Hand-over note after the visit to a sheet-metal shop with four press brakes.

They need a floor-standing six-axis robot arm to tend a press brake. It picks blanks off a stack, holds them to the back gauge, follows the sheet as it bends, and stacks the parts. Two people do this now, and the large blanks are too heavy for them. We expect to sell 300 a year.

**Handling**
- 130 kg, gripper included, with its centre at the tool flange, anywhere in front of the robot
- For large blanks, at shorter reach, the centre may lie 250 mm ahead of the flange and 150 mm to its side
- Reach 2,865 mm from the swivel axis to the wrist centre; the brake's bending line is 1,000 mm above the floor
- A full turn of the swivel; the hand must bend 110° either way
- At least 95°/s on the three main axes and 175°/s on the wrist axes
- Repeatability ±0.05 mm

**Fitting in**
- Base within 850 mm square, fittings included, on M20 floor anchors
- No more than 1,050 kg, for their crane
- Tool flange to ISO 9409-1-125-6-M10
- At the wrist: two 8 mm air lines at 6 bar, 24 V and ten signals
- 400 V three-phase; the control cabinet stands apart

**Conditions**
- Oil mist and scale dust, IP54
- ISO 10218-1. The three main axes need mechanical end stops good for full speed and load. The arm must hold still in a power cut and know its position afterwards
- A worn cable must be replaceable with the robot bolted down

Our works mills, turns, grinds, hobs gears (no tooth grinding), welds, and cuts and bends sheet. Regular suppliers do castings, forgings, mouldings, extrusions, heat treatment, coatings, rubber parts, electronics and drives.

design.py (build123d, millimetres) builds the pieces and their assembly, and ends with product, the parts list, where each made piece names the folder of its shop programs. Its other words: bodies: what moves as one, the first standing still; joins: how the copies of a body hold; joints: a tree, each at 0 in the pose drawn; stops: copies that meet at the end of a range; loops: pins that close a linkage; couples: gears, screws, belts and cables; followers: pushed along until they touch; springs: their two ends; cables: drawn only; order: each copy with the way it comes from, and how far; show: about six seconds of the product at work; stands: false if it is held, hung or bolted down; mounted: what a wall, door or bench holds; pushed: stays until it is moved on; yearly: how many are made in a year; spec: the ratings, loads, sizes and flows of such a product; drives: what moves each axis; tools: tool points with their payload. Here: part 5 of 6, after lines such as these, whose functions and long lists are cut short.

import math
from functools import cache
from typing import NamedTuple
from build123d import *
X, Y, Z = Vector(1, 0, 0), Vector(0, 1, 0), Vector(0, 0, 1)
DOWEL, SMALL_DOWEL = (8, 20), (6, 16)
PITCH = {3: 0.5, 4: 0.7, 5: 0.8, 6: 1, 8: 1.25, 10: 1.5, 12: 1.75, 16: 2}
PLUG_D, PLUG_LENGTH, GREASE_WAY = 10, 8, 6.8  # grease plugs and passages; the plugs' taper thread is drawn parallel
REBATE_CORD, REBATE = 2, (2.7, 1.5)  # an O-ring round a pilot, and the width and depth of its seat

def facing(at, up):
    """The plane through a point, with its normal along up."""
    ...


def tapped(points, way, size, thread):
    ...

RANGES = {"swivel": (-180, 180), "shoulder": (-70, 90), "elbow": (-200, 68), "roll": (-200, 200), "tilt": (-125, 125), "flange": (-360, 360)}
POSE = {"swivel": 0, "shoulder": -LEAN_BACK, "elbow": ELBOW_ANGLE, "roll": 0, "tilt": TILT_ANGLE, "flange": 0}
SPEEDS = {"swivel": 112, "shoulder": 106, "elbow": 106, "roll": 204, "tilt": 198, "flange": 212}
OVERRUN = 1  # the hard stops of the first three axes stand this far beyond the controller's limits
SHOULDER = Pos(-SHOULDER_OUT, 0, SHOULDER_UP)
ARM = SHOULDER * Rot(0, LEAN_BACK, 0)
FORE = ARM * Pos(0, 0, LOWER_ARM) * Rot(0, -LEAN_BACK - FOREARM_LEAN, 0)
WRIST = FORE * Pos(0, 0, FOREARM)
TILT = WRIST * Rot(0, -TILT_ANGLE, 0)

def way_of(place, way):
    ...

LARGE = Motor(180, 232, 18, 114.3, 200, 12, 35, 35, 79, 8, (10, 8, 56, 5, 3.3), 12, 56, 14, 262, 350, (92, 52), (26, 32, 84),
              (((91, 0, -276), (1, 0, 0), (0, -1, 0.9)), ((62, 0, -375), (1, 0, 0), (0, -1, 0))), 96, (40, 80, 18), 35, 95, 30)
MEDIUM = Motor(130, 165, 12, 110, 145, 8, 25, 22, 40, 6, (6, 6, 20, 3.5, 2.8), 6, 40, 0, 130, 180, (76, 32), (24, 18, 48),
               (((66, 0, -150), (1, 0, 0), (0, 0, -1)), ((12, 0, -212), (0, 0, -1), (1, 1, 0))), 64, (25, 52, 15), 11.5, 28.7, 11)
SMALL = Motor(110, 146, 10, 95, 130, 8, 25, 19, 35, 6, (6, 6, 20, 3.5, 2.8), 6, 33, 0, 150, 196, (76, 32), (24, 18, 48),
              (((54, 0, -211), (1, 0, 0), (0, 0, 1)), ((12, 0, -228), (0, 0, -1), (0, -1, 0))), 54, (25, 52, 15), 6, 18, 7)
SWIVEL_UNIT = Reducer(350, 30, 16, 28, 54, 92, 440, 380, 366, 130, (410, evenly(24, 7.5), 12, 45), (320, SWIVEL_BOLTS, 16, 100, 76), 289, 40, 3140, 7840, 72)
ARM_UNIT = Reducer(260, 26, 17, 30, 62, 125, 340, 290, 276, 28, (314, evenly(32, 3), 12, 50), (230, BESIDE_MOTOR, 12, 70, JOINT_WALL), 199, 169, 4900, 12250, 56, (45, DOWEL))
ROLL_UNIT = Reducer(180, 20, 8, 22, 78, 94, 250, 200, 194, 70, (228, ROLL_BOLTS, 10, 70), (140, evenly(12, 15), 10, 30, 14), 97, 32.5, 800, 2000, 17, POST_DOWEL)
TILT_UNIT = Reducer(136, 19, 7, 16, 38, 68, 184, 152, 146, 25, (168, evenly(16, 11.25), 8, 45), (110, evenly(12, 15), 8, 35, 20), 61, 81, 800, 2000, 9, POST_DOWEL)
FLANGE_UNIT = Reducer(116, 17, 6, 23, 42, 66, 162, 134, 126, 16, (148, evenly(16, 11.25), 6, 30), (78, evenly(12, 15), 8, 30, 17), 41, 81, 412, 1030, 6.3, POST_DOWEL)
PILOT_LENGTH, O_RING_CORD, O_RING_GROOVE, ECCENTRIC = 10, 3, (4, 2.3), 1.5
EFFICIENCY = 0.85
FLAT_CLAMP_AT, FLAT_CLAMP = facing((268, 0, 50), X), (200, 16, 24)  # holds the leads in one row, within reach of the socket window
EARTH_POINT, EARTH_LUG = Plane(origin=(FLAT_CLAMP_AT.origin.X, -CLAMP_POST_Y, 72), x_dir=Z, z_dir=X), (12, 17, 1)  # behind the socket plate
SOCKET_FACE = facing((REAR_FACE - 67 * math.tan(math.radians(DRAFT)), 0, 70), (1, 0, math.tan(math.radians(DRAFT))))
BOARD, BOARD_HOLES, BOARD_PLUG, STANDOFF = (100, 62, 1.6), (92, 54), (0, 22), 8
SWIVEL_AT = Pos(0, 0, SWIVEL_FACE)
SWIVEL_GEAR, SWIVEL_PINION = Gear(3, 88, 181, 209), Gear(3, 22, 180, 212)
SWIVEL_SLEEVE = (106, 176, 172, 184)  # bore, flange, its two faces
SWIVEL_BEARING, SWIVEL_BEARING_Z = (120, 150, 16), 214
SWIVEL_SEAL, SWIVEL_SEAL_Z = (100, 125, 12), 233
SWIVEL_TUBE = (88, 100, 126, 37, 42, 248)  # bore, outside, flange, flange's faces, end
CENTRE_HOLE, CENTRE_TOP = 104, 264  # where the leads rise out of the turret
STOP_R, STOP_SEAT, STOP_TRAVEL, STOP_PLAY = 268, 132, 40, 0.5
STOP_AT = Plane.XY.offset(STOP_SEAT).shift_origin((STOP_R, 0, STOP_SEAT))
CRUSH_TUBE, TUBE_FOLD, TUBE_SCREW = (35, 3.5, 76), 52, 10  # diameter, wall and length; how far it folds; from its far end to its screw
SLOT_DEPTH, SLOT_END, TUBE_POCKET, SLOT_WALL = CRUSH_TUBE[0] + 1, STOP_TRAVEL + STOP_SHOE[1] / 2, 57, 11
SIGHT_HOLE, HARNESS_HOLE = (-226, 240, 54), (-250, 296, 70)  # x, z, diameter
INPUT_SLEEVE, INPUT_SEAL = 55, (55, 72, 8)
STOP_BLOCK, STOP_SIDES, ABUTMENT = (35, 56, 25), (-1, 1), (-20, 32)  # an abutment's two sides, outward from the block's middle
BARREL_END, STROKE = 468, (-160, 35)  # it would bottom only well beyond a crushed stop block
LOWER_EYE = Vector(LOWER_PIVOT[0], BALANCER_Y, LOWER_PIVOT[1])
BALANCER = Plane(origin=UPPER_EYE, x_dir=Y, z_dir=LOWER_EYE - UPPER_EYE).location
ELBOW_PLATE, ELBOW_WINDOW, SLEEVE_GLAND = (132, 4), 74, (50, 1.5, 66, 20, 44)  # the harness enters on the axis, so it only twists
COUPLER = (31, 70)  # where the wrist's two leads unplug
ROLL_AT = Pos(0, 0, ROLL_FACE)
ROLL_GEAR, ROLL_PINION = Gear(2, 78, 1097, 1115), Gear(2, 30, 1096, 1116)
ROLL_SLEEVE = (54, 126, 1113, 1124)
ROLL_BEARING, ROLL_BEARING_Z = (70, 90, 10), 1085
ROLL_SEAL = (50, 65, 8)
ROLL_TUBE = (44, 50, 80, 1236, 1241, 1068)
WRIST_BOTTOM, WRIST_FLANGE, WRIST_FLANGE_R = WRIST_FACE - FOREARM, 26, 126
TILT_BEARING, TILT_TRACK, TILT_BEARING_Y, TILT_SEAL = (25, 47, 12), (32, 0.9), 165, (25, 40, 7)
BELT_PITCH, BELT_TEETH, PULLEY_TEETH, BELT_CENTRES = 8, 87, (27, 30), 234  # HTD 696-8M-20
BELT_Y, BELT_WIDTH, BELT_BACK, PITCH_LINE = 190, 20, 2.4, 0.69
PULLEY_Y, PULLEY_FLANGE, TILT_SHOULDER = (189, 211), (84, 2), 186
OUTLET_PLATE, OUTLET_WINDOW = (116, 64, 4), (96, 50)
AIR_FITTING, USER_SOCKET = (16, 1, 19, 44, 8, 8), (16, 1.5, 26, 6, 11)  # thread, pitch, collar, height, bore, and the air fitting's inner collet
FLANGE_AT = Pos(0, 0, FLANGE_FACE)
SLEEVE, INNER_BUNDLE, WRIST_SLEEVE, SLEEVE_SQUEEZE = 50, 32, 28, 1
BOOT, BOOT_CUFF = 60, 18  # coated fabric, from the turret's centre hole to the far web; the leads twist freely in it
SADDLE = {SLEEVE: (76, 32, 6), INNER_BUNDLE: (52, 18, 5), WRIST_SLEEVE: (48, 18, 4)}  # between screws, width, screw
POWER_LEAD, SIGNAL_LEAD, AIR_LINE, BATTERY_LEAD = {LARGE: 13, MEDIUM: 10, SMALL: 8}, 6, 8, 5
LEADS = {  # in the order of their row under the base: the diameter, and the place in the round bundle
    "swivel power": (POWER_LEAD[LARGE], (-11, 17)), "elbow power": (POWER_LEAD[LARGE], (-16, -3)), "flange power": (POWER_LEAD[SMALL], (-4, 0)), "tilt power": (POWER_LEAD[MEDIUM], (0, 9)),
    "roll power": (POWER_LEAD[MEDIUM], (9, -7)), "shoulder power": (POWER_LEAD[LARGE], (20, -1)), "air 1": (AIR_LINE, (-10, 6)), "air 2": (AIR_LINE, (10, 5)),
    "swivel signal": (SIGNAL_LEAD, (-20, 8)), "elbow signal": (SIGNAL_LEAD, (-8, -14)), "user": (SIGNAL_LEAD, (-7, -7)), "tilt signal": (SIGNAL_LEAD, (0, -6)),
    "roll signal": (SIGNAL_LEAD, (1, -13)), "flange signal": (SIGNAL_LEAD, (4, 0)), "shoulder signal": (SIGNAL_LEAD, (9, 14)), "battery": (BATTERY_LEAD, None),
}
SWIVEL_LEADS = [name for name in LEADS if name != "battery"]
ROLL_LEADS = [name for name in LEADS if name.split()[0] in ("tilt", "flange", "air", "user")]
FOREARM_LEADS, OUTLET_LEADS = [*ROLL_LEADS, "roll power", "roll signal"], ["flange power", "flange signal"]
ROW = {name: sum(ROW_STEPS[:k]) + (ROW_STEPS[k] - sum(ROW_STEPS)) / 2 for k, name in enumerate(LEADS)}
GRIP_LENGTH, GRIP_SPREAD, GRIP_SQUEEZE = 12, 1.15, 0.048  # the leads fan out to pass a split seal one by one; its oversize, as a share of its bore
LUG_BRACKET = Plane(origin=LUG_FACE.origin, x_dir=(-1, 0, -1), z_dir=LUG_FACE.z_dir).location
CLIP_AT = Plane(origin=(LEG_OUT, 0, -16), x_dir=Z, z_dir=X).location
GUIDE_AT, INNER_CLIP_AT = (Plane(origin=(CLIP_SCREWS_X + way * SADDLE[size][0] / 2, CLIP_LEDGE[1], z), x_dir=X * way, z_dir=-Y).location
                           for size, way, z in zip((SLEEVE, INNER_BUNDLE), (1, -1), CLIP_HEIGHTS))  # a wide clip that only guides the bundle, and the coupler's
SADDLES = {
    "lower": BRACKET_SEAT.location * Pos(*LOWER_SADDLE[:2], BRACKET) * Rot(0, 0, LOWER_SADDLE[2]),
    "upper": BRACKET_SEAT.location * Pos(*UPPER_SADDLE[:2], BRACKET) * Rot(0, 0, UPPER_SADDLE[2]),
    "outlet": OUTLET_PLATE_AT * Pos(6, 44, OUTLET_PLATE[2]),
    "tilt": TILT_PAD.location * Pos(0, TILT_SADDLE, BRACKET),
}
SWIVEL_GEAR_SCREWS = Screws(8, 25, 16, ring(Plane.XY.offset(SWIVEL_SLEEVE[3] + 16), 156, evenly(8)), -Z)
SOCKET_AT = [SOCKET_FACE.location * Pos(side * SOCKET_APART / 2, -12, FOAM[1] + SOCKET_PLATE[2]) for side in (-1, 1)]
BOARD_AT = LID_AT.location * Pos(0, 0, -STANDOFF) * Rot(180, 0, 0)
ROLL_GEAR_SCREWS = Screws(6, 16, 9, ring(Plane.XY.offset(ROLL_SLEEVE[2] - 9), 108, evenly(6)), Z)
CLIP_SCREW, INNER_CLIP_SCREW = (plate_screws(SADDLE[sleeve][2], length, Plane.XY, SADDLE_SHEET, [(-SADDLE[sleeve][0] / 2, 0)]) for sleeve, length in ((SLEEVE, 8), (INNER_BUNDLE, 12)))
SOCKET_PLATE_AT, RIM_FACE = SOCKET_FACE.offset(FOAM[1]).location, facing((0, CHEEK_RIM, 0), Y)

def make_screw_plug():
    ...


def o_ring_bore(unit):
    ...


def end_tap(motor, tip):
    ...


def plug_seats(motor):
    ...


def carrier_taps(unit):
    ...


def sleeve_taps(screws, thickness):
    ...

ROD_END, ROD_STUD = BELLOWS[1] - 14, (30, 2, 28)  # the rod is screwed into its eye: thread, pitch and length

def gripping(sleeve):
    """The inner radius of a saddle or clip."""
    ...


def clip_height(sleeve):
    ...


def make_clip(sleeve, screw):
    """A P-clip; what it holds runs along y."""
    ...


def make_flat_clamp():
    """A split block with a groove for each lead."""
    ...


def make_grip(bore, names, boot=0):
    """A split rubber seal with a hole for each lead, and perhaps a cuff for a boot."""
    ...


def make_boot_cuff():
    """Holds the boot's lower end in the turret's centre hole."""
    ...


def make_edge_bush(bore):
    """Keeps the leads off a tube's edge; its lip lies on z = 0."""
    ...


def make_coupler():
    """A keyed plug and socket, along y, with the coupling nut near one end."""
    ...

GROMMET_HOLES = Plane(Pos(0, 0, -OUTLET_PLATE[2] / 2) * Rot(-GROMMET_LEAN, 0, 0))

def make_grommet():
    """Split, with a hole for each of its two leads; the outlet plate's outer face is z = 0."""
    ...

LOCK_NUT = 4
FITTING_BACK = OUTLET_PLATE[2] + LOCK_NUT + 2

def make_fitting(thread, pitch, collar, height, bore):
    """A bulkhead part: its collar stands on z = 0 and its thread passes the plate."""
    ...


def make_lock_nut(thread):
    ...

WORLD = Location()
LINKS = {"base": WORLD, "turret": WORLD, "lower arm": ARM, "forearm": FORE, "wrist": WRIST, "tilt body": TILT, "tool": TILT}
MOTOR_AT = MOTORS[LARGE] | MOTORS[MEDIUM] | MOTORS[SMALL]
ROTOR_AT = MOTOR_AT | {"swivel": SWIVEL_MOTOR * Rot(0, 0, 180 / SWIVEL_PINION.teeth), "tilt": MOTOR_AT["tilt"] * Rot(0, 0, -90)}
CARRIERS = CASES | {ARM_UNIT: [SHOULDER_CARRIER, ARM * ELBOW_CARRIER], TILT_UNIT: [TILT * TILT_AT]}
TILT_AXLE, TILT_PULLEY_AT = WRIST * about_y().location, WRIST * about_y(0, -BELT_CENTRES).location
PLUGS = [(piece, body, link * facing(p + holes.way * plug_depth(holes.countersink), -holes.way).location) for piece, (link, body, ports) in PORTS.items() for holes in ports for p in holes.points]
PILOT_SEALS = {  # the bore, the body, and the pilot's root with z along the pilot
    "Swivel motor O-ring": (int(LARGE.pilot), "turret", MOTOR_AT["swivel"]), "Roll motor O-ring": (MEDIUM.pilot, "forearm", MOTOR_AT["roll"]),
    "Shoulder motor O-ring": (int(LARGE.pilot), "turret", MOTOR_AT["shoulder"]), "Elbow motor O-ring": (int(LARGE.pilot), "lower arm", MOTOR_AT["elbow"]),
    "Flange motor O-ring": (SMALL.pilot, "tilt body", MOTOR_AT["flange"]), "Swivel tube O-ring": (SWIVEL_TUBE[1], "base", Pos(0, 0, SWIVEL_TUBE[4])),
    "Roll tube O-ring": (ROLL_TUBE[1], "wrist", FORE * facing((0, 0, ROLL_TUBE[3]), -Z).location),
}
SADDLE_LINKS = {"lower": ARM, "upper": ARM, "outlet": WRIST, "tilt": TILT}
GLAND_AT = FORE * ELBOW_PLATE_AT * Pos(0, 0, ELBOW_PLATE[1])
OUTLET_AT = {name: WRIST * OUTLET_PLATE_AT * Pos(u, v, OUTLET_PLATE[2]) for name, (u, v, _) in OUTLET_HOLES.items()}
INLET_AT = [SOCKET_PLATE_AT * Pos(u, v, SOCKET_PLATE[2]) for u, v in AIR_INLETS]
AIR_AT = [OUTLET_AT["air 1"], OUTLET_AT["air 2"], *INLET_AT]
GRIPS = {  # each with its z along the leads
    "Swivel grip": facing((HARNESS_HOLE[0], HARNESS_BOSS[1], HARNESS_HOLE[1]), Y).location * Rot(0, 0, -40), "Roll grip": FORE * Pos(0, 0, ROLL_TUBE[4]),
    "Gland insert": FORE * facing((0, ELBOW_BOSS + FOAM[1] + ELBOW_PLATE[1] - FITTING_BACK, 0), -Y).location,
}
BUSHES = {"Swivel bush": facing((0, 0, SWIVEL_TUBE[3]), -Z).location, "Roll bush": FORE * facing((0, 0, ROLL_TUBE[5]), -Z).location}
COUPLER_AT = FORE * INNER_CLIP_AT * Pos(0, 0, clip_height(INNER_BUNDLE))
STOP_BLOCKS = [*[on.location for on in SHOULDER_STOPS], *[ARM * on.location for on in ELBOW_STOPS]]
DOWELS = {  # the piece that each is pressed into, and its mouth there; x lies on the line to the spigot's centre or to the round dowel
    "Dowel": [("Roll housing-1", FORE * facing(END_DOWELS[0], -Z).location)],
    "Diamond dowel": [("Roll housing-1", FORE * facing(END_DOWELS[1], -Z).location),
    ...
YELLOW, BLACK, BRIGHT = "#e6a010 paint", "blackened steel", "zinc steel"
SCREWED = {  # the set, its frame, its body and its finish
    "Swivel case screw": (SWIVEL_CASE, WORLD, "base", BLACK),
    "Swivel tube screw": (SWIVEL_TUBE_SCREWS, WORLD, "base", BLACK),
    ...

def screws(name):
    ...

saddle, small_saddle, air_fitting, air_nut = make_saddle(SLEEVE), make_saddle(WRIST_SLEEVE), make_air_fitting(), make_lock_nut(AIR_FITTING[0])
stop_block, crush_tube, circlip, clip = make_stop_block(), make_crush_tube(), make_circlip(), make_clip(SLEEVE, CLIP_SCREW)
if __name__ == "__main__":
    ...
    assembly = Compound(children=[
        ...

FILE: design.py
        *[at * clip for at in (LUG_BRACKET * CLIP_AT, FORE * GUIDE_AT)],  # Clip
        FORE * INNER_CLIP_AT * make_clip(INNER_BUNDLE, INNER_CLIP_SCREW),  # Inner clip-1
        COUPLER_AT * make_coupler(),  # Coupler-1
        FLAT_CLAMP_AT.location * make_flat_clamp(),  # Flat clamp-1
        Pos(0, 0, CENTRE_TOP) * make_boot_cuff(),  # Boot cuff-1
        GRIPS["Swivel grip"] * make_grip(HARNESS_HOLE[2], SWIVEL_LEADS, BOOT),  # Swivel grip-1
        GRIPS["Gland insert"] * make_grip(SLEEVE_GLAND[4], FOREARM_LEADS),  # Gland insert-1
        GRIPS["Roll grip"] * make_grip(ROLL_TUBE[0], ROLL_LEADS),  # Roll grip-1
        BUSHES["Swivel bush"] * make_edge_bush(SWIVEL_TUBE[0]),  # Swivel bush-1
        BUSHES["Roll bush"] * make_edge_bush(ROLL_TUBE[0]),  # Roll bush-1
        *[SADDLE_LINKS[name] * SADDLES[name] * small_saddle for name in ("outlet", "tilt")],  # Small saddle
        OUTLET_AT["socket"] * make_fitting(*USER_SOCKET),  # User socket-1
        OUTLET_AT["socket"] * Pos(0, 0, -OUTLET_PLATE[2]) * make_lock_nut(USER_SOCKET[0]),  # Socket nut-1
        OUTLET_AT["grommet"] * make_grommet(),  # Grommet-1
        GLAND_AT * make_fitting(*SLEEVE_GLAND),  # Sleeve gland-1
        GLAND_AT * Pos(0, 0, -ELBOW_PLATE[1]) * make_lock_nut(SLEEVE_GLAND[0]),  # Gland nut-1
        *[at * air_fitting for at in AIR_AT],  # Air fitting
        *[at * Pos(0, 0, -OUTLET_PLATE[2]) * air_nut for at in AIR_AT],  # Air nut
        *[at * make_screw_plug() for _, _, at in PLUGS],  # Screw plug

        *screws("Swivel case screw"),  # Swivel case screw
        *screws("Swivel tube screw"),  # Swivel tube screw
        *screws("Socket plate screw"),  # Socket plate screw
        *screws("Socket screw"),  # Socket screw
        *screws("Earth screw"),  # Earth screw
        *screws("Floor screw"),  # Floor screw
        *screws("Flat clamp screw"),  # Flat clamp screw
        *screws("Stop cover screw"),  # Stop cover screw
        *screws("Crush tube screw"),  # Crush tube screw
        *screws("Lid screw"),  # Lid screw
        *screws("Standoff screw"),  # Standoff screw
        *screws("Board screw"),  # Board screw
        *screws("Swivel gear screw"),  # Swivel gear screw
        *screws("Swivel carrier screw"),  # Swivel carrier screw
        *screws("Swivel pinion screw"),  # Swivel pinion screw
        *screws("Swivel motor screw"),  # Swivel motor screw
        *screws("Zero block screw"),  # Zero block screw
        *screws("Lug screw"),  # Lug screw
        *screws("Shoulder stop screw"),  # Shoulder stop screw
        *screws("Lower pin screw"),  # Lower pin screw
        *screws("Lower cap screw"),  # Lower cap screw
        *screws("Shoulder case screw"),  # Shoulder case screw
        *screws("Shoulder carrier screw"),  # Shoulder carrier screw
        *screws("Shoulder draw screw"),  # Shoulder draw screw
        *screws("Shoulder motor screw"),  # Shoulder motor screw
        *screws("Upper pin screw"),  # Upper pin screw
        *screws("Upper bracket screw"),  # Upper bracket screw
        *screws("Lower bracket screw"),  # Lower bracket screw
        *screws("Elbow stop screw"),  # Elbow stop screw
        *screws("Elbow case screw"),  # Elbow case screw
        *screws("Elbow carrier screw"),  # Elbow carrier screw
        *screws("Elbow draw screw"),  # Elbow draw screw
        *screws("Elbow motor screw"),  # Elbow motor screw
        *screws("Elbow plate screw"),  # Elbow plate screw
        *screws("Root screw"),  # Root screw
        *screws("Hatch screw"),  # Hatch screw
        *screws("Guide screw"),  # Guide screw
        *screws("Inner clip screw"),  # Inner clip screw
        *screws("End screw"),  # End screw
        *screws("Roll pinion screw"),  # Roll pinion screw
        *screws("Roll motor screw"),  # Roll motor screw
        *screws("Roll gear screw"),  # Roll gear screw
        *screws("Roll case screw"),  # Roll case screw
        *screws("Roll block screw"),  # Roll block screw
        *screws("Roll carrier screw"),  # Roll carrier screw
        *screws("Roll tube screw"),  # Roll tube screw
        *screws("Wrist screw"),  # Wrist screw
        *screws("Tilt case screw"),  # Tilt case screw
        *screws("Tilt motor screw"),  # Tilt motor screw
        *screws("Motor plate screw"),  # Motor plate screw
        *screws("Motor pulley screw"),  # Motor pulley screw
        *screws("Reducer pulley screw"),  # Reducer pulley screw
        *screws("Cover screw"),  # Cover screw
        *screws("Outlet screw"),  # Outlet screw
        *screws("Tilt carrier screw"),  # Tilt carrier screw
        *screws("Flange draw screw"),  # Flange draw screw
        *screws("Flange motor screw"),  # Flange motor screw
        *screws("Flange case screw"),  # Flange case screw
        *screws("Tilt bracket screw"),  # Tilt bracket screw
        *screws("Tool flange screw"),  # Tool flange screw
        *screws("Clip screw"),  # Clip screw
        *screws("Lower saddle screw"),  # Lower saddle screw
        *screws("Upper saddle screw"),  # Upper saddle screw
        *screws("Outlet saddle screw"),  # Outlet saddle screw
        *screws("Tilt saddle screw"),  # Tilt saddle screw
    ])

# ---------------------------------------------------------------- Parts list

# Forearm and wrist housing are solution treated and aged (T6) before they are machined
IRON, ALLOY, STEEL, GEAR_STEEL, SHEET = "ductile iron", "aluminium A356", "steel C45", "case-hardening steel 16MnCr5", "mild steel S235"
SATIN = "#1c1c1e paint"
MADE = {
    "Base": ("cast iron", YELLOW), "Turret": (IRON, YELLOW), "Lower arm": (IRON, YELLOW), "Elbow housing": (IRON, YELLOW), "Forearm": (ALLOY, YELLOW), "Roll housing": (IRON, YELLOW),
    "Wrist housing": (ALLOY, YELLOW), "Cheek cover": (ALLOY, YELLOW), "Tilt body": (IRON, YELLOW), "Roll plate": (STEEL, YELLOW), "Tool flange": (STEEL, BLACK),
    "Swivel gear": (GEAR_STEEL, "steel"), "Swivel pinion": (GEAR_STEEL, "steel"), "Roll gear": (GEAR_STEEL, "steel"), "Roll pinion": (GEAR_STEEL, "steel"),
    "Swivel tube": (STEEL, BLACK), "Roll tube": (STEEL, BLACK), "Motor pulley": ("aluminium 6061-T6", "aluminium"), "Reducer pulley": ("aluminium 6061-T6", "aluminium"),
    "Upper pin": ("alloy steel 42CrMo4", BLACK), "Lower pin": ("alloy steel 42CrMo4", BLACK), "Upper spacer": (STEEL, BLACK), "Lower cap": (STEEL, BLACK),
    "Stop pin": ("alloy steel 34CrNiMo6", BLACK), "Stop cover": (SHEET, YELLOW), "Stop block": ("aluminium 1050-H14", "aluminium"), "Crush tube": (SHEET, BRIGHT), "Floor cover": (SHEET, BRIGHT),
    "Zero block": (SHEET, BLACK), "Roll block": (SHEET, BLACK), "Socket plate": (SHEET, SATIN), "Battery lid": (SHEET, YELLOW),
    "Hatch cover": ("aluminium 5052-H32", YELLOW), "Elbow plate": (SHEET, SATIN), "Motor plate": (SHEET, BRIGHT), "Outlet plate": (SHEET, SATIN), "Turret bracket": (SHEET, SATIN),
    "Lower bracket": (SHEET, SATIN), "Upper bracket": (SHEET, SATIN), "Tilt bracket": (SHEET, SATIN), "Pulley washer": (SHEET, BRIGHT), "Swivel washer": (STEEL, BLACK),
    "Roll washer": (STEEL, BLACK), "Battery board": ("FR4", "green plastic"),
    **{f"{name} gasket": ("rubber NBR", "black rubber") for name in ("Lid", "Floor", "Cheek", "Outlet")}, **{f"{name} gasket": ("foam", "black rubber") for name in ("Socket", "Elbow", "Hatch")},
}
MOTOR_NAMES = {LARGE: "Large", MEDIUM: "Medium", SMALL: "Small"}
MOTOR_KW = {LARGE: 5.5, MEDIUM: 1.8, SMALL: 1.8}  # rated at 1500, 1500 and 3000 rpm; all run to 3000
UNIT_NAMES = {SWIVEL_UNIT: "Swivel", ARM_UNIT: "Arm", ROLL_UNIT: "Roll", TILT_UNIT: "Tilt", FLANGE_UNIT: "Flange"}
GAS_SPRING = f"gas spring balancer, nitrogen 90 bar, pushing 18 to 27 kN, stroke {STROKE[1] - STROKE[0]}, with bellows"


def bought(name, finish, grams, material="steel", threads=()):
    entry = {"bought": name, "finish": finish, "material": material, "grams": round(grams)}
    return entry | {"threads": [{"male": False, "d": holes.size, "pitch": PITCH[holes.size], "from": list(p), "to": list(p + holes.way * holes.thread)} for holes in threads for p in holes.points]} if threads else entry


def thread(male, d, pitch, length, top=0):
    return {"threads": [{"male": male, "d": d, "pitch": pitch, "from": [0, 0, top], "to": [0, 0, top - length]}]}


def motor_pieces(motor):
    name, grams = MOTOR_NAMES[motor], 1000 * motor.kg
    kind = f"AC servo motor 400 V {MOTOR_KW[motor]} kW, {motor.square} frame, with 24 V brake, safety-rated absolute encoder, shaft seal and keyed plugs"
    return {f"{name} motor frame": bought(kind, SATIN, 0.3 * grams, "aluminium"), f"{name} stator": bought(kind, "copper", 0.38 * grams),
            f"{name} rotor": bought(kind, "steel", 0.22 * grams, threads=[end_tap(motor, motor.shaft_length)]), f"{name} motor bearing": bought(kind, "steel", 0.015 * grams),
            f"{name} brake": bought(kind, BLACK, 0.06 * grams), f"{name} encoder": bought(kind, "black plastic", 0.01 * grams, "PA6"),
            f"{name} plug": bought(kind, "nickel" if motor is LARGE else "black plastic", 140 if motor is LARGE else 50, "zinc" if motor is LARGE else "PA6"),
            f"{name} key": bought("parallel key DIN 6885 A {}x{}x{}".format(*motor.key), "steel", 0.0075 * math.prod(motor.key[:3]))}


def reducer_kind(unit):
    return f"cycloidal reducer {unit.ratio}:1, {unit.rated} N m, flange {unit.flange}"


def reducer_pieces(unit, finish, input_grams, input_threads=()):
    name, grams, kind = UNIT_NAMES[unit], 1000 * unit.kg, reducer_kind(unit)
    return {f"{name} reducer case": bought(kind, finish, 0.33 * grams), f"{name} reducer carrier": bought(kind, "steel", 0.37 * grams, threads=[carrier_taps(unit)]),
            f"{name} main bearing": bought(kind, "steel", 0.025 * grams), f"{name} cycloid disc": bought(kind, "steel", 0.09 * grams), f"{name} crankshaft": bought(kind, "steel", 0.02 * grams),
            f"{name} input": bought(kind, "steel", input_grams, threads=input_threads),
            f"{name} O-ring": o_ring(o_ring_bore(unit), O_RING_CORD), f"{name} face O-ring": o_ring(unit.seal, O_RING_CORD)}


def o_ring(bore, cord):
    return {"bought": f"ORING {bore}x{cord}", "material": "rubber NBR"}


def lip_seal(sizes):
    return bought("lip seal DIN 3760 A {}x{}x{}".format(*sizes), "black rubber", sizes[1] / 3, "rubber NBR")


PIECES = {
    **{name: {"folder": name.lower().replace(" ", "_"), "material": material, "finish": finish} for name, (material, finish) in MADE.items()},
    **motor_pieces(LARGE), **motor_pieces(MEDIUM), **motor_pieces(SMALL),
    **reducer_pieces(SWIVEL_UNIT, BLACK, 5000, [sleeve_taps(SWIVEL_GEAR_SCREWS, SWIVEL_SLEEVE[3] - SWIVEL_SLEEVE[2])]), **reducer_pieces(ARM_UNIT, BLACK, 1100),
    **reducer_pieces(ROLL_UNIT, YELLOW, 1900, [sleeve_taps(ROLL_GEAR_SCREWS, ROLL_SLEEVE[3] - ROLL_SLEEVE[2])]), **reducer_pieces(TILT_UNIT, YELLOW, 360, [end_tap(MEDIUM, PULLEY_Y[1] - 1)]),
    **reducer_pieces(FLANGE_UNIT, YELLOW, 180),
    **{f"{name} bearing {part}": bought(kind, "steel", grams / 2) for part in ("inner", "outer")
       for name, kind, grams in (("Swivel", "ball bearing 61824", 510), ("Roll", "ball bearing 61814", 140), ("Tilt", "BEARING 6005", 80),
                                 ("Swivel carrier", reducer_kind(SWIVEL_UNIT), 750), ("Roll carrier", reducer_kind(ROLL_UNIT), 130),  # 61826 and 61813, which come fitted
                                 ("Front", reducer_kind(TILT_UNIT), 40), ("Pivot", "spherical plain bearing GE40 UK-2RS, PTFE lined and sealed", 320))},
    "Circlip": bought("circlip DIN 472 62x2", BLACK, 11, "spring steel") | {"flexible": True},
    "Swivel seal": lip_seal(SWIVEL_SEAL), "Input seal": lip_seal(INPUT_SEAL), "Roll seal": lip_seal(ROLL_SEAL), "Tilt seal": lip_seal(TILT_SEAL),
    **{name: o_ring(bore, REBATE_CORD) for name, (bore, _, _) in PILOT_SEALS.items()},
    "Dowel": {"bought": "ISO2338 {}x{}".format(*DOWEL)},
    **{name: bought("diamond locating pin {}x{}, hardened, shank p6".format(*size), "steel", grams) for name, size, grams in (("Diamond dowel", DOWEL, 6), ("Small dowel", SMALL_DOWEL, 3))},
    "Belt": bought(f"toothed belt HTD {BELT_TEETH * BELT_PITCH}-8M-{BELT_WIDTH}", "black rubber", 80, "rubber CR"),
    "Balancer barrel": bought(GAS_SPRING, SATIN, 11000), "Bellows": bought(GAS_SPRING, "black rubber", 130, "rubber CR"),
    "Balancer rod": bought(GAS_SPRING, "chrome", 4900) | thread(True, *ROD_STUD, ROD_END + ROD_STUD[2]),
    "Balancer eye": bought(GAS_SPRING, YELLOW, 3400) | thread(False, *ROD_STUD, ROD_END + ROD_STUD[2]),
    "Barrel band": bought(GAS_SPRING, "stainless steel", 35), "Eye band": bought(GAS_SPRING, "stainless steel", 32),
    "Power socket": bought("keyed panel socket with gasket, size 16B, 500 V, 9 poles of 40 A, 21 of 16 A and earth", "grey paint", 260, "aluminium"),
    "Signal socket": bought("keyed panel socket with gasket, size 16B, 250 V, 72 poles of 10 A", "grey paint", 230, "aluminium"),
    "Earth lug": bought("toothed ring terminal M6, 6 mm2", "tin", 2, "copper"),
    "Standoff": bought(f"hexagon standoff M3x{STANDOFF}", "brass", 1, "brass", [tapped([(0, 0, STANDOFF)], -Z, 3, STANDOFF)]),
    "Clip": bought(f"P-clip {SLEEVE}", "stainless steel", 95), "Saddle": bought(f"harness saddle {SLEEVE}", "stainless steel", 100), "Small saddle": bought(f"harness saddle {WRIST_SLEEVE}", "stainless steel", 35),
    "Inner clip": bought(f"P-clip {INNER_BUNDLE}", "stainless steel", 35), "Coupler": bought("keyed in-line plug and socket, 500 V, 4 poles of 16 A and 8 of 3 A", "nickel", 140, "zinc"),
    "Flat clamp": bought(f"split cable clamp for {len(LEADS)} leads", "black plastic", 50, "PA6"),
    "Swivel grip": bought(f"split cable seal {HARNESS_HOLE[2]} for {len(SWIVEL_LEADS)} leads, with a cuff for a boot {BOOT}", "black rubber", 70, "rubber NBR"),
    "Gland insert": bought(f"split cable seal {SLEEVE_GLAND[4]} for {len(FOREARM_LEADS)} leads", "black rubber", 25, "rubber NBR"),
    "Roll grip": bought(f"split cable seal {ROLL_TUBE[0]} for {len(ROLL_LEADS)} leads", "black rubber", 25, "rubber NBR"),
    "Swivel bush": bought(f"edge bush {SWIVEL_TUBE[0]}", "black plastic", 10, "PA6"), "Roll bush": bought(f"edge bush {ROLL_TUBE[0]}", "black plastic", 5, "PA6"),
    "Boot cuff": bought(f"reducing grommet {CENTRE_HOLE} for a boot {BOOT}", "black rubber", 120, "rubber NBR"),
    "User socket": bought("keyed round socket M16, 12 poles, 24 V 2 A", "nickel", 20, "brass") | thread(True, *USER_SOCKET[:2], FITTING_BACK),
    "Socket nut": bought("lock nut M16x1.5", "nickel", 5, "brass") | thread(False, *USER_SOCKET[:2], LOCK_NUT), "Grommet": bought("split cable grommet 32 for two leads", "black rubber", 10, "rubber CR"),
    "Sleeve gland": bought(f"cable gland M{SLEEVE_GLAND[0]} with sleeve grip", "nickel", 240, "brass") | thread(True, *SLEEVE_GLAND[:2], FITTING_BACK),
    "Gland nut": bought("lock nut M{}x{}".format(*SLEEVE_GLAND[:2]), "nickel", 38, "brass") | thread(False, *SLEEVE_GLAND[:2], LOCK_NUT),
    "Air fitting": bought("bulkhead push-in fitting 8 mm, M16x1", "nickel", 30, "brass") | thread(True, *AIR_FITTING[:2], FITTING_BACK),
    "Air nut": bought("lock nut M16x1", "nickel", 5, "brass") | thread(False, *AIR_FITTING[:2], LOCK_NUT),
    "Screw plug": bought(f"hexagon socket plug M{PLUG_D}, sealant coated", BRIGHT, 4) | thread(True, PLUG_D, PITCH[PLUG_D], PLUG_LENGTH),
    # Class 12.9; where a head bears on aluminium it is tightened as 8.8
    **{name: {"bought": f"{'ISO10642' if group.sunk else 'ISO4762'} M{group.size}x{group.length}", "finish": finish} for name, (group, _, _, finish) in SCREWED.items()},
}

# ---------------------------------------------------------------- Bodies and joints


def copies(piece, count=1, first=1):
    return [f"{piece}-{k}" for k in range(first, first + count)]


def screw_copies(name):
    return copies(name, len(SCREWED[name][0].points))


AXES = {  # motor and its number, reducer and its number, the bodies of motor, case and carrier
    "swivel": (LARGE, 1, SWIVEL_UNIT, 1, "turret", "base", "turret"),
    "shoulder": (LARGE, 2, ARM_UNIT, 1, "turret", "lower arm", "turret"),
    "elbow": (LARGE, 3, ARM_UNIT, 2, "lower arm", "forearm", "lower arm"),
    "roll": (MEDIUM, 1, ROLL_UNIT, 1, "forearm", "forearm", "wrist"),
    "tilt": (MEDIUM, 2, TILT_UNIT, 1, "wrist", "wrist", "tilt body"),
    "flange": (SMALL, 1, FLANGE_UNIT, 1, "tilt body", "tilt body", "tool"),
}
STAGES = {"swivel": SWIVEL_GEAR.teeth / SWIVEL_PINION.teeth, "roll": ROLL_GEAR.teeth / ROLL_PINION.teeth, "tilt": PULLEY_TEETH[1] / PULLEY_TEETH[0]}
INPUT_BODY = {"swivel": "swivel gear", "roll": "roll gear", "tilt": "tilt shaft"}


class Parts(NamedTuple):
    """The copies that make up one axis's drive."""
    frame: list
    rotor: str
    key: str
    plugs: list
    case: list
    carrier: list
    input: str
    o_ring: str
    face_o_ring: str


def parts_of(joint):
    motor, m, unit, u, *_ = AXES[joint]
    size, name = MOTOR_NAMES[motor], UNIT_NAMES[unit]
    return Parts([f"{size} {part}-{m}" for part in ("motor frame", "stator", "brake", "encoder")] + copies(f"{size} motor bearing", 2, 2 * m - 1), f"{size} rotor-{m}", f"{size} key-{m}",
                 copies(f"{size} plug", 2, 2 * m - 1), [f"{name} reducer case-{u}", *copies(f"{name} main bearing", 2, 2 * u - 1)],
                 [f"{name} reducer carrier-{u}", *copies(f"{name} cycloid disc", 2, 2 * u - 1), *copies(f"{name} crankshaft", 3, 3 * u - 2)], f"{name} input-{u}", f"{name} O-ring-{u}", f"{name} face O-ring-{u}")


DRIVE = {joint: parts_of(joint) for joint in AXES}
BODIES = {
    "base": ["Base-1"],
    "stop pin": ["Stop pin-1"],
    "turret": ["Turret-1", "Swivel bearing outer-1", "Swivel seal-1", "Input seal-1", "Lower pin-1", "Lower cap-1", "Pivot bearing inner-2", "Zero block-1", "Turret bracket-1", "Clip-1",
               *copies("Stop block", 2), "Swivel grip-1", "Boot cuff-1", "Swivel carrier bearing outer-1"],
    "swivel gear": ["Swivel gear-1", "Swivel bearing inner-1", "Swivel carrier bearing inner-1"],
    "swivel rotor": ["Swivel pinion-1", "Swivel washer-1"],
    "lower arm": ["Lower arm-1", "Input seal-2", "Upper pin-1", "Upper spacer-1", "Pivot bearing inner-1", "Lower bracket-1", "Upper bracket-1", *copies("Saddle", 2),
                  *copies("Stop block", 2, 3)],
    "balancer barrel": ["Balancer barrel-1", "Pivot bearing outer-1", "Circlip-1", "Bellows-1", "Barrel band-1"],
    "balancer rod": ["Balancer rod-1", "Balancer eye-1", "Pivot bearing outer-2", "Circlip-2", "Eye band-1"],
    "forearm": ["Elbow housing-1", "Forearm-1", "Roll housing-1", "Roll bearing outer-1", "Roll seal-1", "Roll block-1", "Hatch cover-1", "Hatch gasket-1",
                "Elbow plate-1", "Elbow gasket-1", "Sleeve gland-1", "Gland nut-1", "Gland insert-1", "Clip-2", "Inner clip-1", "Coupler-1"],
    "roll gear": ["Roll gear-1", "Roll bearing inner-1", "Roll carrier bearing inner-1"],
    "roll rotor": ["Roll pinion-1", "Roll washer-1"],
    "wrist": ["Roll plate-1", "Roll tube-1", "Wrist housing-1", "Cheek cover-1", "Motor plate-1", "Belt-1", "Tilt bearing outer-1", "Tilt seal-1", "Outlet plate-1", "Small saddle-1", "User socket-1", "Socket nut-1",
              "Grommet-1", *copies("Air fitting", 2), *copies("Air nut", 2), "Cheek gasket-1", "Outlet gasket-1", "Roll grip-1", "Roll bush-1", "Roll carrier bearing outer-1"],
    "tilt shaft": ["Reducer pulley-1", "Pulley washer-2", "Medium key-3", "Tilt bearing inner-1", "Front bearing inner-1"],
    "tilt rotor": ["Motor pulley-1", "Pulley washer-1"],
    "tilt body": ["Tilt body-1", "Tilt bracket-1", "Small saddle-2", "Front bearing outer-1"],
    "tool": ["Tool flange-1"],
    "shoulder rotor": [], "elbow rotor": [], "flange rotor": [],
}
for joint, (*_, motor_body, case_body, carrier_body) in AXES.items():
    parts = DRIVE[joint]
    BODIES[motor_body] += parts.frame + parts.plugs
    BODIES[case_body] += parts.case + [parts.o_ring]
    BODIES[carrier_body] += parts.carrier + [parts.face_o_ring]
    BODIES[f"{joint} rotor"] += [parts.rotor, parts.key]
    BODIES[INPUT_BODY.get(joint, f"{joint} rotor")] += [parts.input]
for name, (_, _, body, _) in SCREWED.items():
    BODIES[body] += screw_copies(name)
for name, (_, body, _) in PILOT_SEALS.items():
    BODIES[body] += copies(name)
for copy, (_, body, _) in zip(copies("Screw plug", len(PLUGS)), PLUGS):
    BODIES[body] += [copy]
DOWELED = [(f"{name}-{k}", host, at) for name, seats in DOWELS.items() for k, (host, at) in enumerate(seats, 1)]
for copy, host, _ in DOWELED:
    next(members for members in BODIES.values() if host in members).append(copy)


def hinge(name, on, moves, at, axis):
    return {"name": name, "type": "hinge", "on": on, "moves": moves, "at": list(at.position), "axis": list(way_of(at, axis))}

def main_axis(name, on, moves, at, axis):
    """The range is the controller's."""
    return hinge(name, on, moves, at, axis) | {"range": [limit - POSE[name] for limit in RANGES[name]]}


def rating(joint):
    """What motor and gearing give, up to what the reducer bears."""
    motor, _, unit, *_ = AXES[joint]
    gain = unit.ratio * STAGES.get(joint, 1) * EFFICIENCY
    return {"joint": joint, "by": [DRIVE[joint].frame[1], DRIVE[joint].rotor], "rated": min(int(motor.rated * gain), unit.rated), "peak": min(int(motor.peak * gain), unit.peak), "speed": SPEEDS[joint], "brake": True}


JOINTS = [
    main_axis("swivel", "base", "turret", SWIVEL_AT, Z),
    main_axis("shoulder", "turret", "lower arm", SHOULDER, -Y),
    main_axis("elbow", "lower arm", "forearm", FORE, -Y),
    main_axis("roll", "forearm", "wrist", FORE * ROLL_AT, Z),
    main_axis("tilt", "wrist", "tilt body", WRIST, -Y),
    main_axis("flange", "tilt body", "tool", TILT * FLANGE_AT, Z),
    hinge("swivel gear", "turret", "swivel gear", Pos(0, 0, SWIVEL_BEARING_Z), Z),
    hinge("roll gear", "forearm", "roll gear", FORE * Pos(0, 0, ROLL_BEARING_Z), Z),
    hinge("tilt shaft", "wrist", "tilt shaft", TILT_AXLE * Pos(0, 0, TILT_BEARING_Y), Z),
    *[hinge(f"{joint} rotor", AXES[joint][4], f"{joint} rotor", MOTOR_AT[joint], Z) for joint in AXES],
    hinge("balancer swing", "lower arm", "balancer barrel", BALANCER, X),  # both eyes have spherical bearings
    {"name": "stop pin", "type": "slide", "on": "base", "moves": "stop pin", "at": list(STOP_AT.origin), "axis": list(STOP_AT.y_dir), "range": [-STOP_TRAVEL, STOP_TRAVEL]},
    {"name": "balancer stroke", "type": "slide", "on": "balancer barrel", "moves": "balancer rod", "at": list((BALANCER * Pos(0, 0, BARREL_END)).position), "axis": list(way_of(BALANCER, Z)), "range": list(STROKE)},
]
COUPLES = [
    *[{"follows": INPUT_BODY.get(joint, f"{joint} rotor"), "drive": joint, "ratio": AXES[joint][2].ratio, "unit": True, "between": [DRIVE[joint].input, DRIVE[joint].carrier[-1]]} for joint in AXES],
    {"follows": "swivel rotor", "drive": "swivel gear", "ratio": STAGES["swivel"], "between": ["Swivel pinion-1", "Swivel gear-1"]},
    {"follows": "roll rotor", "drive": "roll gear", "ratio": -STAGES["roll"], "between": ["Roll pinion-1", "Roll gear-1"]},
    {"follows": "tilt rotor", "drive": "tilt shaft", "between": ["Motor pulley-1", "Reducer pulley-1"], "belt": "Belt-1"},
]
STOPS = [
    *[{"joint": "stop pin", "at": way * STOP_TRAVEL, "between": ["Stop pin-1", tube]} for way, tube in zip(STOP_SIDES, copies("Crush tube", 2))],
    *[{"joint": joint, "at": limit + way * OVERRUN - POSE[joint], "between": [link, block]} for joint, link, first in (("shoulder", "Lower arm-1", 1), ("elbow", "Elbow housing-1", 3))
      for limit, way, block in zip(RANGES[joint], STOP_SIDES, copies("Stop block", 2, first))],
]
PRESSED = [("Swivel seal-1", "Turret-1"), ("Input seal-1", "Turret-1"), ("Swivel bearing inner-1", "Swivel gear-1"), ("Input seal-2", "Lower arm-1"),
           ("Pivot bearing outer-1", "Balancer barrel-1"), ("Pivot bearing outer-2", "Balancer eye-1"), ("Roll bearing inner-1", "Roll gear-1"), ("Roll seal-1", "Roll housing-1"),
           ("Tilt bearing inner-1", "Tilt input-1"), ("Tilt seal-1", "Wrist housing-1"), ("Swivel grip-1", "Turret-1"), ("Roll grip-1", "Roll tube-1"),
           ("Boot cuff-1", "Turret-1"), ("Gland insert-1", "Sleeve gland-1"), ("Swivel bush-1", "Swivel tube-1"), ("Roll bush-1", "Roll tube-1"), *[(copy, host) for copy, host, _ in DOWELED]]
SNAPPED = [("Grommet-1", "Outlet plate-1"), ("Circlip-1", "Balancer barrel-1"), ("Circlip-2", "Balancer eye-1")]
JOINS = [*[[*pair, "press"] for pair in PRESSED], *[[*pair, "snap"] for pair in SNAPPED], ["Barrel band-1", "Bellows-1", "clamp"], ["Coupler-1", "Inner clip-1", "clamp"]]

# ---------------------------------------------------------------- Order of assembly


def put(what, link=WORLD, way=Z, travel=0):
    step = {"put": [what] if isinstance(what, str) else what}
    return step | {"from": list(way_of(link, way)), "travel": travel} if travel else step


def fasten(name):
    group, link, *_ = SCREWED[name]
    return put(screw_copies(name), link, -group.way, group.length + 30)


def fasten_round(name):
    """A ring of screws round a link, one at a time."""
    group, link, *_ = SCREWED[name]
    return [put(copy, link, -group.way, group.length + 2) for copy in screw_copies(name)]


def aside(name, steps, link, way, travel):
    """Builds a group on the bench, and brings it in."""
    return [{"group": name, "steps": steps}, put(f"@{name}", link, way, travel)]


def motor_steps(joint, *fitted):
    """The motor with its key, and what is slid onto its shaft."""
    parts, at = DRIVE[joint], ROTOR_AT[joint]
    return [put([*parts.frame, *parts.plugs, parts.rotor]), put(parts.key, at, X, 20), *[fasten(name) if name in SCREWED else put(name, at, Z, 90) for name in fitted]]


def fitting_steps(fitting, nut, at):
    return [put(fitting, at, Z, 20), put(nut, at, -Z, 20)]


def dowel_steps(piece):
    return [put(copy, at, Z, 30) for copy, host, at in DOWELED if host == piece]


def reducer_steps(joint, *fitted):
    """The reducer with what it comes fitted with, its O-rings and its dowel."""
    parts, (unit, number) = DRIVE[joint], AXES[joint][2:4]
    return [put([*parts.case, *parts.carrier, *fitted]), {"put": [parts.o_ring], "in_place": "opened"}, put(parts.face_o_ring, CARRIERS[unit][number - 1], Z, 80), *dowel_steps(parts.carrier[0])]


def stop_steps(first, screw):
    return [put(copies("Stop block", 2, first), STOP_BLOCKS[first - 1], Z, 40), fasten(screw)]


def saddle_steps(name, copy):
    return [put(copy, SADDLE_LINKS[name] * SADDLES[name], Z, 40), fasten(f"{name.capitalize()} saddle screw")]


def bearing(name, number=1):
    return [f"{name} bearing {part}-{number}" for part in ("inner", "outer")]


def plug_steps(piece):
    return [put(f"Screw plug-{k}", at, Z, 30) for k, (owner, _, at) in enumerate(PLUGS, 1) if owner == piece]


ORDER = [
    put("Base-1"), *plug_steps("Base"), put("Swivel tube O-ring-1", WORLD, -Z, 50), put("Swivel tube-1", WORLD, -Z, 260), fasten("Swivel tube screw"),
    put("Swivel bush-1", WORLD, -Z, 20), put("Floor gasket-1", WORLD, -Z, 20), put("Floor cover-1", WORLD, -Z, 20), fasten("Floor screw"),
    {"put": ["Stop pin-1"], "path": [list(-Y * (SLOT_END + CRUSH_TUBE[2] / 2)), list(Z * 60)]},
    *aside("stop cover", [put("Stop cover-1"), put(copies("Crush tube", 2), WORLD, -Z, 20), fasten("Crush tube screw")], WORLD, Z, 80), fasten("Stop cover screw"),
    *aside("swivel reducer", reducer_steps("swivel", "Swivel input-1", *bearing("Swivel carrier")), WORLD, Z, 220), fasten("Swivel case screw"),
    put("Swivel gear-1", WORLD, Z, 90), fasten("Swivel gear screw"), put(bearing("Swivel"), WORLD, Z, 50),
    *aside("turret", [put("Turret-1"), put("Swivel seal-1", WORLD, -Z, 120), put("Input seal-1", WORLD, Y, 40), *plug_steps("Turret")], WORLD, Z, 130),
    fasten("Swivel carrier screw"), put("Boot cuff-1", WORLD, Z, 20), put("Swivel grip-1", WORLD, Y, 36), *stop_steps(1, "Shoulder stop screw"),
    put("Lower pin-1", WORLD, -Y, 50), fasten("Lower pin screw"),
    *aside("swivel motor", motor_steps("swivel", "Swivel motor O-ring-1", "Swivel pinion-1", "Swivel washer-1", "Swivel pinion screw"), WORLD, Z, 320), fasten("Swivel motor screw"),

    *aside("lower arm", [put("Lower arm-1"), *plug_steps("Lower arm"), put("Input seal-2", ARM, -Y, 110), *stop_steps(3, "Elbow stop screw"),
                         *aside("shoulder reducer", reducer_steps("shoulder"), ARM, Y, 90), fasten("Shoulder case screw")], WORLD, -Y, 250),
    fasten("Shoulder carrier screw"),
    *aside("shoulder motor", motor_steps("shoulder", "Shoulder motor O-ring-1", "Arm input-1", "Shoulder draw screw"), WORLD, Y, 200), fasten("Shoulder motor screw"),

    {"group": "balancer", "steps": [put(["Balancer barrel-1", "Balancer rod-1", "Balancer eye-1", "Bellows-1", "Barrel band-1", "Eye band-1"]),
                                    put(bearing("Pivot", 1), WORLD, -Y, 50), put(bearing("Pivot", 2), WORLD, -Y, 50), put(copies("Circlip", 2), WORLD, -Y, 30), put("Upper spacer-1", WORLD, Y, 30)]},
    put("@balancer", WORLD, -Y, 200) | {"turn": {"at": list(LOWER_EYE), "axis": list(-Y), "angle": 20}},
    put("Upper pin-1", WORLD, -Y, 200), fasten("Upper pin screw"), put("Lower cap-1", WORLD, -Y, 30), fasten("Lower cap screw"),

    *aside("elbow", [put("Elbow housing-1"), *plug_steps("Elbow housing"), *dowel_steps("Elbow housing-1"), *aside("elbow reducer", reducer_steps("elbow"), FORE, -Y, 90), fasten("Elbow case screw")], WORLD, Y, 60),
    fasten("Elbow carrier screw"),
    *aside("elbow motor", motor_steps("elbow", "Elbow motor O-ring-1", "Arm input-2", "Elbow draw screw"), WORLD, -Y, 270), fasten("Elbow motor screw"),
    put("Forearm-1", FORE, Z, 40), *fasten_round("Root screw"),
    put("Clip-2", FORE, Z, 260), fasten("Guide screw"), *aside("coupler", [put("Coupler-1"), put("Inner clip-1", FORE, Z, 60)], FORE, Z, 240), fasten("Inner clip screw"),

    *aside("roll drive", [
        put("Roll housing-1"), *plug_steps("Roll housing"), *dowel_steps("Roll housing-1"), put("Roll seal-1", FORE, -Z, 30),
        *aside("roll reducer", [*reducer_steps("roll", "Roll input-1", *bearing("Roll carrier")), put("Roll gear-1", FORE, -Z, 30), fasten("Roll gear screw"), put(bearing("Roll"), FORE, -Z, 30)], FORE, Z, 80), fasten("Roll case screw"),
        *aside("roll motor", motor_steps("roll", "Roll motor O-ring-1", "Roll pinion-1", "Roll washer-1", "Roll pinion screw"), FORE, -Z, 70), fasten("Roll motor screw"),
    ], FORE, Z, 240), *fasten_round("End screw"),
    put("Roll plate-1", FORE, Z, 30), fasten("Roll carrier screw"), *plug_steps("Roll plate"), *dowel_steps("Roll plate-1"), put("Roll tube O-ring-1", FORE, Z, 30),
    *aside("roll tube", [put("Roll tube-1"), put("Roll bush-1", FORE, -Z, 20)], FORE, Z, 190), fasten("Roll tube screw"), put("Roll grip-1", FORE, Z, 20),
    put("Roll block-1", FORE, -X, 30), fasten("Roll block screw"),

    *aside("wrist", [
        put("Wrist housing-1"), *plug_steps("Wrist housing"),
        *aside("tilt reducer", [*reducer_steps("tilt", "Tilt input-1", *bearing("Front")), put(bearing("Tilt"), WRIST, Y, 60)], WRIST, -Y, 130), fasten("Tilt case screw"),
        put("Tilt seal-1", WRIST, Y, 40), put("Medium key-3", WRIST, X, 10), put("Reducer pulley-1", WRIST, Y, 40),
        *aside("tilt motor", [*motor_steps("tilt", "Motor plate-1", "Motor pulley-1"), fasten("Tilt motor screw")], WRIST, Y, 270), fasten("Motor plate screw"),
        put("Belt-1", WRIST, Y, 30), put(copies("Pulley washer", 2), WRIST, Y, 20), fasten("Motor pulley screw"), fasten("Reducer pulley screw"),
        put("Cheek gasket-1", WRIST, Y, 30), put("Cheek cover-1", WRIST, Y, 30), fasten("Cover screw"),
    ], FORE, Z, 30), *fasten_round("Wrist screw"),
    put("Tilt body-1", TILT, -Y, 30), fasten("Tilt carrier screw"),
    *aside("flange reducer", reducer_steps("flange"), TILT, Z, 40), fasten("Flange case screw"),
    put("Tool flange-1", TILT, Z, 20), fasten("Tool flange screw"), *plug_steps("Tool flange"), *plug_steps("Tilt body"),
    {"group": "flange motor", "steps": motor_steps("flange", "Flange motor O-ring-1", "Flange input-1", "Flange draw screw")},
    {"put": ["@flange motor"], "path": [list(way_of(TILT, -Z) * 82), list(-Y * 200)]}, fasten("Flange motor screw"),

    put("Zero block-1", WORLD, -X, 20), fasten("Zero block screw"),
    put("Turret bracket-1", LUG_BRACKET, Z, 30), fasten("Lug screw"), put("Clip-1", LUG_BRACKET * CLIP_AT, Z, 30), fasten("Clip screw"),
    put(["Lower bracket-1", "Upper bracket-1"], ARM, -Y, 20), fasten("Lower bracket screw"), fasten("Upper bracket screw"), *saddle_steps("lower", "Saddle-1"), *saddle_steps("upper", "Saddle-2"),
    put("Elbow gasket-1", FORE, Y, 20),
    *aside("elbow plate", [put("Elbow plate-1"), *fitting_steps("Sleeve gland-1", "Gland nut-1", GLAND_AT), put("Gland insert-1", FORE, -Y, 20)], FORE, Y, 20), fasten("Elbow plate screw"),
    put("Hatch gasket-1", FORE, -Y, 20), put("Hatch cover-1", FORE, -Y, 20), fasten("Hatch screw"),
    put("Outlet gasket-1", WRIST, -Y, 20),
    *aside("outlet", [put("Outlet plate-1"), put("Grommet-1", WRIST, -Y, 20), *fitting_steps("User socket-1", "Socket nut-1", OUTLET_AT["socket"]),
                      *fitting_steps(copies("Air fitting", 2), copies("Air nut", 2), AIR_AT[0])], WRIST, -Y, 30), fasten("Outlet screw"), *saddle_steps("outlet", "Small saddle-1"),
    put("Tilt bracket-1", TILT, -Y, 20), fasten("Tilt bracket screw"), *saddle_steps("tilt", "Small saddle-2"),
    put("Flat clamp-1", WORLD, X, 100), fasten("Flat clamp screw"), put("Earth lug-1", WORLD, X, 100), fasten("Earth screw"),
    put("Socket gasket-1", SOCKET_PLATE_AT, Z, 20), *aside("socket plate", [put("Socket plate-1"), *fitting_steps(copies("Air fitting", 2, 3), copies("Air nut", 2, 3), AIR_AT[2])], SOCKET_PLATE_AT, Z, 20),
    fasten("Socket plate screw"), put(["Power socket-1", "Signal socket-1"], SOCKET_PLATE_AT, Z, 30), fasten("Socket screw"),
    put("Lid gasket-1", WORLD, Z, 20),
    *aside("batteries", [put("Battery lid-1"), put(copies("Standoff", 4), WORLD, -Z, 20), fasten("Standoff screw"), put("Battery board-1", WORLD, -Z, 20), fasten("Board screw")], WORLD, Z, 60), fasten("Lid screw"),
]

# ---------------------------------------------------------------- Harness
# The controller is a cabinet of its own; its cables end at the base's two sockets. It holds the main breaker, the contactors that stay off after a
#   power cut, and each drive's overload trip. Its stop circuit cuts the drives and drops the brakes.
# Motor power: six drives, 400 V three-phase, through the power socket. Swivel, shoulder and elbow draw 14 A (38 A peak) on 4 x 4 mm2;
#   roll and tilt 5 A (13 A peak) on 4 x 1.5 mm2; the flange motor 4 A (12 A peak) on 4 x 1 mm2.
# Earth: the fourth core earths each motor and the link that it is screwed to; the base has a 6 mm2 lead to a screw of its own.
# Brakes: 24 V 6 A from the cabinet, one output each, on a 2 x 0.75 mm2 pair in the motor's orange cable.
# Encoders: 5 V 0.2 A each and serial data, with the winding's temperature, through the signal socket, in the green cables.
# Encoder back-up: 3.6 V from the battery board, 0.4 mA in all, by the black lead to the signal socket, where it joins the six green cables.
# Tool: 24 V 2 A and ten signals from the signal socket to the wrist's socket; two 8 mm air lines, 6 bar, from the base's fittings to the wrist's.
# The leads are rated for torsion of 360 degrees a metre, and are held only far from each hollow axis. At the swivel the flat clamp and the split seal in the turret's far
#   web are 0.9 m apart (200 degrees a metre); at the roll, the insert in the elbow's gland and the split seal in the roll tube 1.3 m (150). Boot and guide leave them free.
# The flange motor's two leads, which wear first, unplug at the coupler behind the forearm's hatch; a slack loop gives them 1.2 m from there to the roll tube's seal.
# A lead is changed with the robot in its place: the flat clamp is opened through the socket window, and the new lead is drawn in behind the old one.
# The three loops hang free between their clamps, and give way to a link near the end of its range; their points are tied to one link each


def way(body, *points, link=None):
    """Points of a cable's way that are fast to a body."""
    return [(body, ((link or LINKS[body]) * Pos(p)).position) for p in points]


def in_clamp(body, at, sleeve, height):
    reach = SADDLE[sleeve][1] / 2 + 4
    return way(body, (0, -reach, height), (0, reach, height), link=at)


def in_saddle(body, name, sleeve):
    return in_clamp(body, SADDLE_LINKS[name] * SADDLES[name], sleeve, gripping(sleeve))


def headings(points):
    """The way at each point; the shorter of its two legs counts more."""
    legs = [(b - a) / (b - a).length ** 2 for a, b in zip(points, points[1:])]
    return [(a + b).normalized() for a, b in zip((legs[0], *legs), (*legs, legs[-1]))]


def in_seal(body, at, *heights):
    return way(body, *[(0, 0, z) for z in heights or (-GRIP_LENGTH - 4, -GRIP_LENGTH, 3, 7)], link=at)


GROMMET_AT = OUTLET_AT["grommet"] * GROMMET_HOLES.location
IN_SWIVEL_GRIP, IN_ROLL_GRIP = in_seal("turret", GRIPS["Swivel grip"]), in_seal("wrist", GRIPS["Roll grip"])
IN_GLAND = in_seal("forearm", GRIPS["Gland insert"], -FITTING_BACK - SLEEVE_GLAND[3] - 6, -GRIP_LENGTH, 3, 7)
IN_GROMMET = in_seal("wrist", GROMMET_AT, -10, -6, 6, 10)
SEALED = [(station, at) for stations, at in zip((IN_SWIVEL_GRIP, IN_ROLL_GRIP, IN_GLAND, IN_GROMMET), (*GRIPS.values(), GROMMET_AT)) for station in stations]
TO_TURRET = way("base", (0, 0, 84), (0, 0, 150))
IN_BOOT = way("turret", (0, 0, CENTRE_TOP - 6), (0, 0, CENTRE_TOP + 16), (-28, -13, 338), (-106, -16, 370), (-174, -16, 350), (-243, 10, 304))
TO_SHOULDER = way("turret", (-272, 128, 294))
SLEEVE_TO_ARM = (way("turret", (-340, 150, 255), (-450, 150, 235), (-548, 108, 208), (-616, 36, 156)) + in_clamp("turret", LUG_BRACKET * CLIP_AT, SLEEVE, clip_height(SLEEVE))[::-1]
                 + way("turret", (-606, -190, 110), (-578, -300, 127), (-535, -348, 172), (-490, -370, 246)) + in_saddle("lower arm", "lower", SLEEVE)
                 + way("lower arm", (-18, -376, 240), (-26, -376, 330)) + in_saddle("lower arm", "upper", SLEEVE))
SLEEVE_TO_FOREARM = (way("lower arm", (115, -374, 578), (194, -302, 638), (244, -205, 608), (252, -110, 560), (248, 0, 544), (224, 140, 585), (162, 245, 630), (84, 290, 668), (16, 250, 694))
                     + IN_GLAND[:1])
INTO_FOREARM = way("forearm", (0, 84, 14), (0, 34, 90), (0, 0, 260))
UP_FOREARM = way("forearm", (0, -8, 530), (0, -14, 700))
THROUGH_GUIDE = way("forearm", *[(0, y, clip_height(SLEEVE)) for y in (-40, 40)], link=FORE * GUIDE_AT)
THROUGH_ROLL = way("forearm", (0, 0, 1040)) + way("wrist", (0, 0, WRIST_BOTTOM - 160), (0, 0, WRIST_BOTTOM - 80)) + IN_ROLL_GRIP
TO_OUTLET = way("wrist", (-4, -34, -385), (-4, -60, -340))
WRIST_LOOP = (in_saddle("wrist", "outlet", WRIST_SLEEVE) + way("wrist", (-22, -120, -212), (-66, -125, -150), (-76, -125, -85)) + way("tilt body", (-12, -118, -8))
              + in_saddle("tilt body", "tilt", WRIST_SLEEVE))
STRETCHES = [TO_TURRET, IN_BOOT, IN_SWIVEL_GRIP, TO_SHOULDER, SLEEVE_TO_ARM, SLEEVE_TO_FOREARM, IN_GLAND[1:], INTO_FOREARM, UP_FOREARM, THROUGH_GUIDE, THROUGH_ROLL, TO_OUTLET, IN_GROMMET, WRIST_LOOP]


def trunk(name, first, last):
    """A lead's way along the harness, from one stretch to another."""
    stations, (u, v), across, laid = sum(STRETCHES, []), LEADS[name][1], Y, []
    for station, ahead in zip(stations, headings([p for _, p in stations])):
        seal = next((at for held, at in SEALED if held is station), None)
        ahead = way_of(seal, Z) if seal else ahead
        across = way_of(seal, X) if seal else (across - ahead * across.dot(ahead)).normalized()
        laid.append((station[0], station[1] + (across * u + across.cross(ahead) * v) * (GRIP_SPREAD if seal else 1)))
    return laid[stations.index(first[0]):stations.index(last[-1]) + 1]


def in_row(name):
    """Through the flat clamp, and down under the base's floor."""
    length = FLAT_CLAMP[2]
    return way("base", *[(ROW[name], -drop, w) for w, drop in ((length + 2, 0), (length - 2, 0), (2, 0), (-2, 0), (-68, 20), (-122, 22))], link=FLAT_CLAMP_AT.location)


def from_base(name, inlet, last):
    """From an inlet on the base, a place whose z points along the lead, to the end of a stretch."""
    y, x = LEADS[name][1]
    return way("base", (0, 0, 0), link=inlet) + in_row(name) + way("base", (x + 62, (2 * y + ROW[name]) / 3, 19), (x + 14, y, 33)) + trunk(name, TO_TURRET, last)


def cable(d, finish, stations, start=None, end=None):
    ways = headings([p for _, p in stations])
    ways[0], ways[-1] = start or ways[0], end or ways[-1]
    return {"d": d, "finish": finish, "through": [[body, list(p), list(ahead)] for (body, p), ahead in zip(stations, ways)]}


def lead(name, finish, inlet, last, tail, body, outlet):
    """Along the harness to the end of a stretch, and by its own tail to an outlet."""
    return cable(LEADS[name][0], finish, from_base(name, inlet, last) + way(body, *tail) + way(body, (0, 0, 0), link=outlet), way_of(inlet, Z), way_of(outlet, Z))


def behind(at, depth, slot=(0, 0)):
    return at * Pos(*slot, -depth) * Rot(180, 0, 0)


def contact(name, socket):
    """Where a lead leaves the back of a socket's insert."""
    return behind(socket, 10, (ROW[name] - socket.position.Y * 0.8, 0))


def motor_ends(joint):
    """For power and signal: the lead, its colour, its inlet, and the mouth of the motor's plug."""
    motor = AXES[joint][0]
    return [(f"{joint} {kind}", finish, contact(f"{joint} {kind}", socket), MOTOR_AT[joint] * seat.location * facing((motor.plug[2], 0, motor.plug[1]), -X).location)
            for kind, finish, socket, seat in zip(("power", "signal"), (ORANGE, GREEN), SOCKET_AT, plug_seats(motor))]


def motor_leads(joint, last, *tails):
    return [lead(name, finish, inlet, last, tail, AXES[joint][4], plug) for (name, finish, inlet, plug), tail in zip(motor_ends(joint), tails)]


def coupled_leads(joint, *tails):
    """From the base over an arch down into the coupler, and from there by a slack loop to the motor."""
    leads, body, down = [], AXES[joint][4], way_of(FORE, -Z)
    for (name, finish, inlet, plug), tail, x in zip(motor_ends(joint), tails, (-5, 5)):
        mouth_in, mouth_out = way("forearm", *[(-x, end * COUPLER[1] / 2, 0) for end in (-1, 1)], link=COUPLER_AT)
        arch = way("forearm", *[(u + x, v, z) for u, v, z in ((-10, -44, 480), (-10, -56, 760), (10, -66, 878), (6, -66, 948), (-28, -36, 965))])
        slack = way("forearm", *[(u + x, v, z) for u, v, z in ((-52, -14, 760), (-56, -8, 620), (-74, -6, 510), (-58, -8, 472), (-20, -8, 472))])
        leads += [cable(LEADS[name][0], finish, [*from_base(name, inlet, INTO_FOREARM), *arch, mouth_in], way_of(inlet, Z), down),
                  cable(LEADS[name][0], finish, [mouth_out, *slack, *trunk(name, UP_FOREARM, WRIST_LOOP), *way(body, *tail), *way(body, (0, 0, 0), link=plug)], down, way_of(plug, Z))]
    return leads


ORANGE, GREEN, GREY = "#c8601c rubber", "#4f9a62 rubber", "#a9aab0 plastic"
COLLET_END, IN_MOUTH = FITTING_BACK + AIR_FITTING[5], Pos(0, 0, AIR_FITTING[3] - 2)
CABLES = [
    cable(SLEEVE, GREY, SLEEVE_TO_ARM + SLEEVE_TO_FOREARM),
    cable(WRIST_SLEEVE, GREY, WRIST_LOOP),
    cable(BOOT, GREY, IN_BOOT + IN_SWIVEL_GRIP[:2]),
    *motor_leads("swivel", IN_SWIVEL_GRIP, [(-286, 130, 322), (-292, 149, 372), (-276, 145, 440)], [(-248, 122, 340), (-276, 104, 470), (-282, 88, 596)]),
    *motor_leads("shoulder", TO_SHOULDER, [(-300, 190, 280)], [(-300, 220, 256), (-350, 380, 238)]),
    *motor_leads("elbow", SLEEVE_TO_ARM, [(80, -385, 520), (104, -420, 560)], [(82, -410, 515), (92, -490, 580), (140, -570, 580)]),
    *motor_leads("roll", UP_FOREARM, [(0, 22, 810)], [(46, 20, 770)]),
    *motor_leads("tilt", THROUGH_ROLL, [(12, -36, -400), (10, -62, -352)], [(-40, -10, -390), (-58, -48, -322)]),
    *coupled_leads("flange", [(12, -106, 126), (38, -98, 122), (50, -78, 80), (66, -54, 20), (100, -20, -8)], [(-18, -106, 118), (-70, -100, 108), (-108, -98, 60), (-84, -98, -20), (-20, -96, -110)]),
    lead("user", "black rubber", contact("user", SOCKET_AT[1]), THROUGH_ROLL, [(-20, -30, -385), (-34, -58, -326)], "wrist", OUTLET_AT["socket"] * Pos(0, 0, -FITTING_BACK)),
    *[lead(name, "blue plastic", behind(inlet, COLLET_END), THROUGH_ROLL, tail, "wrist", OUTLET_AT[name] * Pos(0, 0, -COLLET_END))
      for inlet, name, tail in zip(INLET_AT, ("air 1", "air 2"), ([(46, -10, -380), (40, -46, -314)], [(24, -16, -400), (31, -46, -342)]))],
    cable(BATTERY_LEAD, "black rubber", way("base", (*BOARD_PLUG, 9), link=BOARD_AT) + way("base", (-225, 185, 42), (-150, 125, 30), (-50, 76, 20), (40, 58, 18), (100, 50, 24)) + in_row("battery")[::-1]
          + way("base", (0, 0, 0), link=contact("battery", SOCKET_AT[1])), -Z, SOCKET_FACE.z_dir),
    cable(4, "green-yellow plastic", way("base", (0, 0, 0), link=behind(SOCKET_AT[0], 10, (-32, 12))) + way("base", (318, -76, 74), (286, -58, 73))
          + way("base", (0, -EARTH_LUG[1], EARTH_LUG[2] + 2), link=EARTH_POINT.location), -SOCKET_FACE.z_dir, -Y),
]
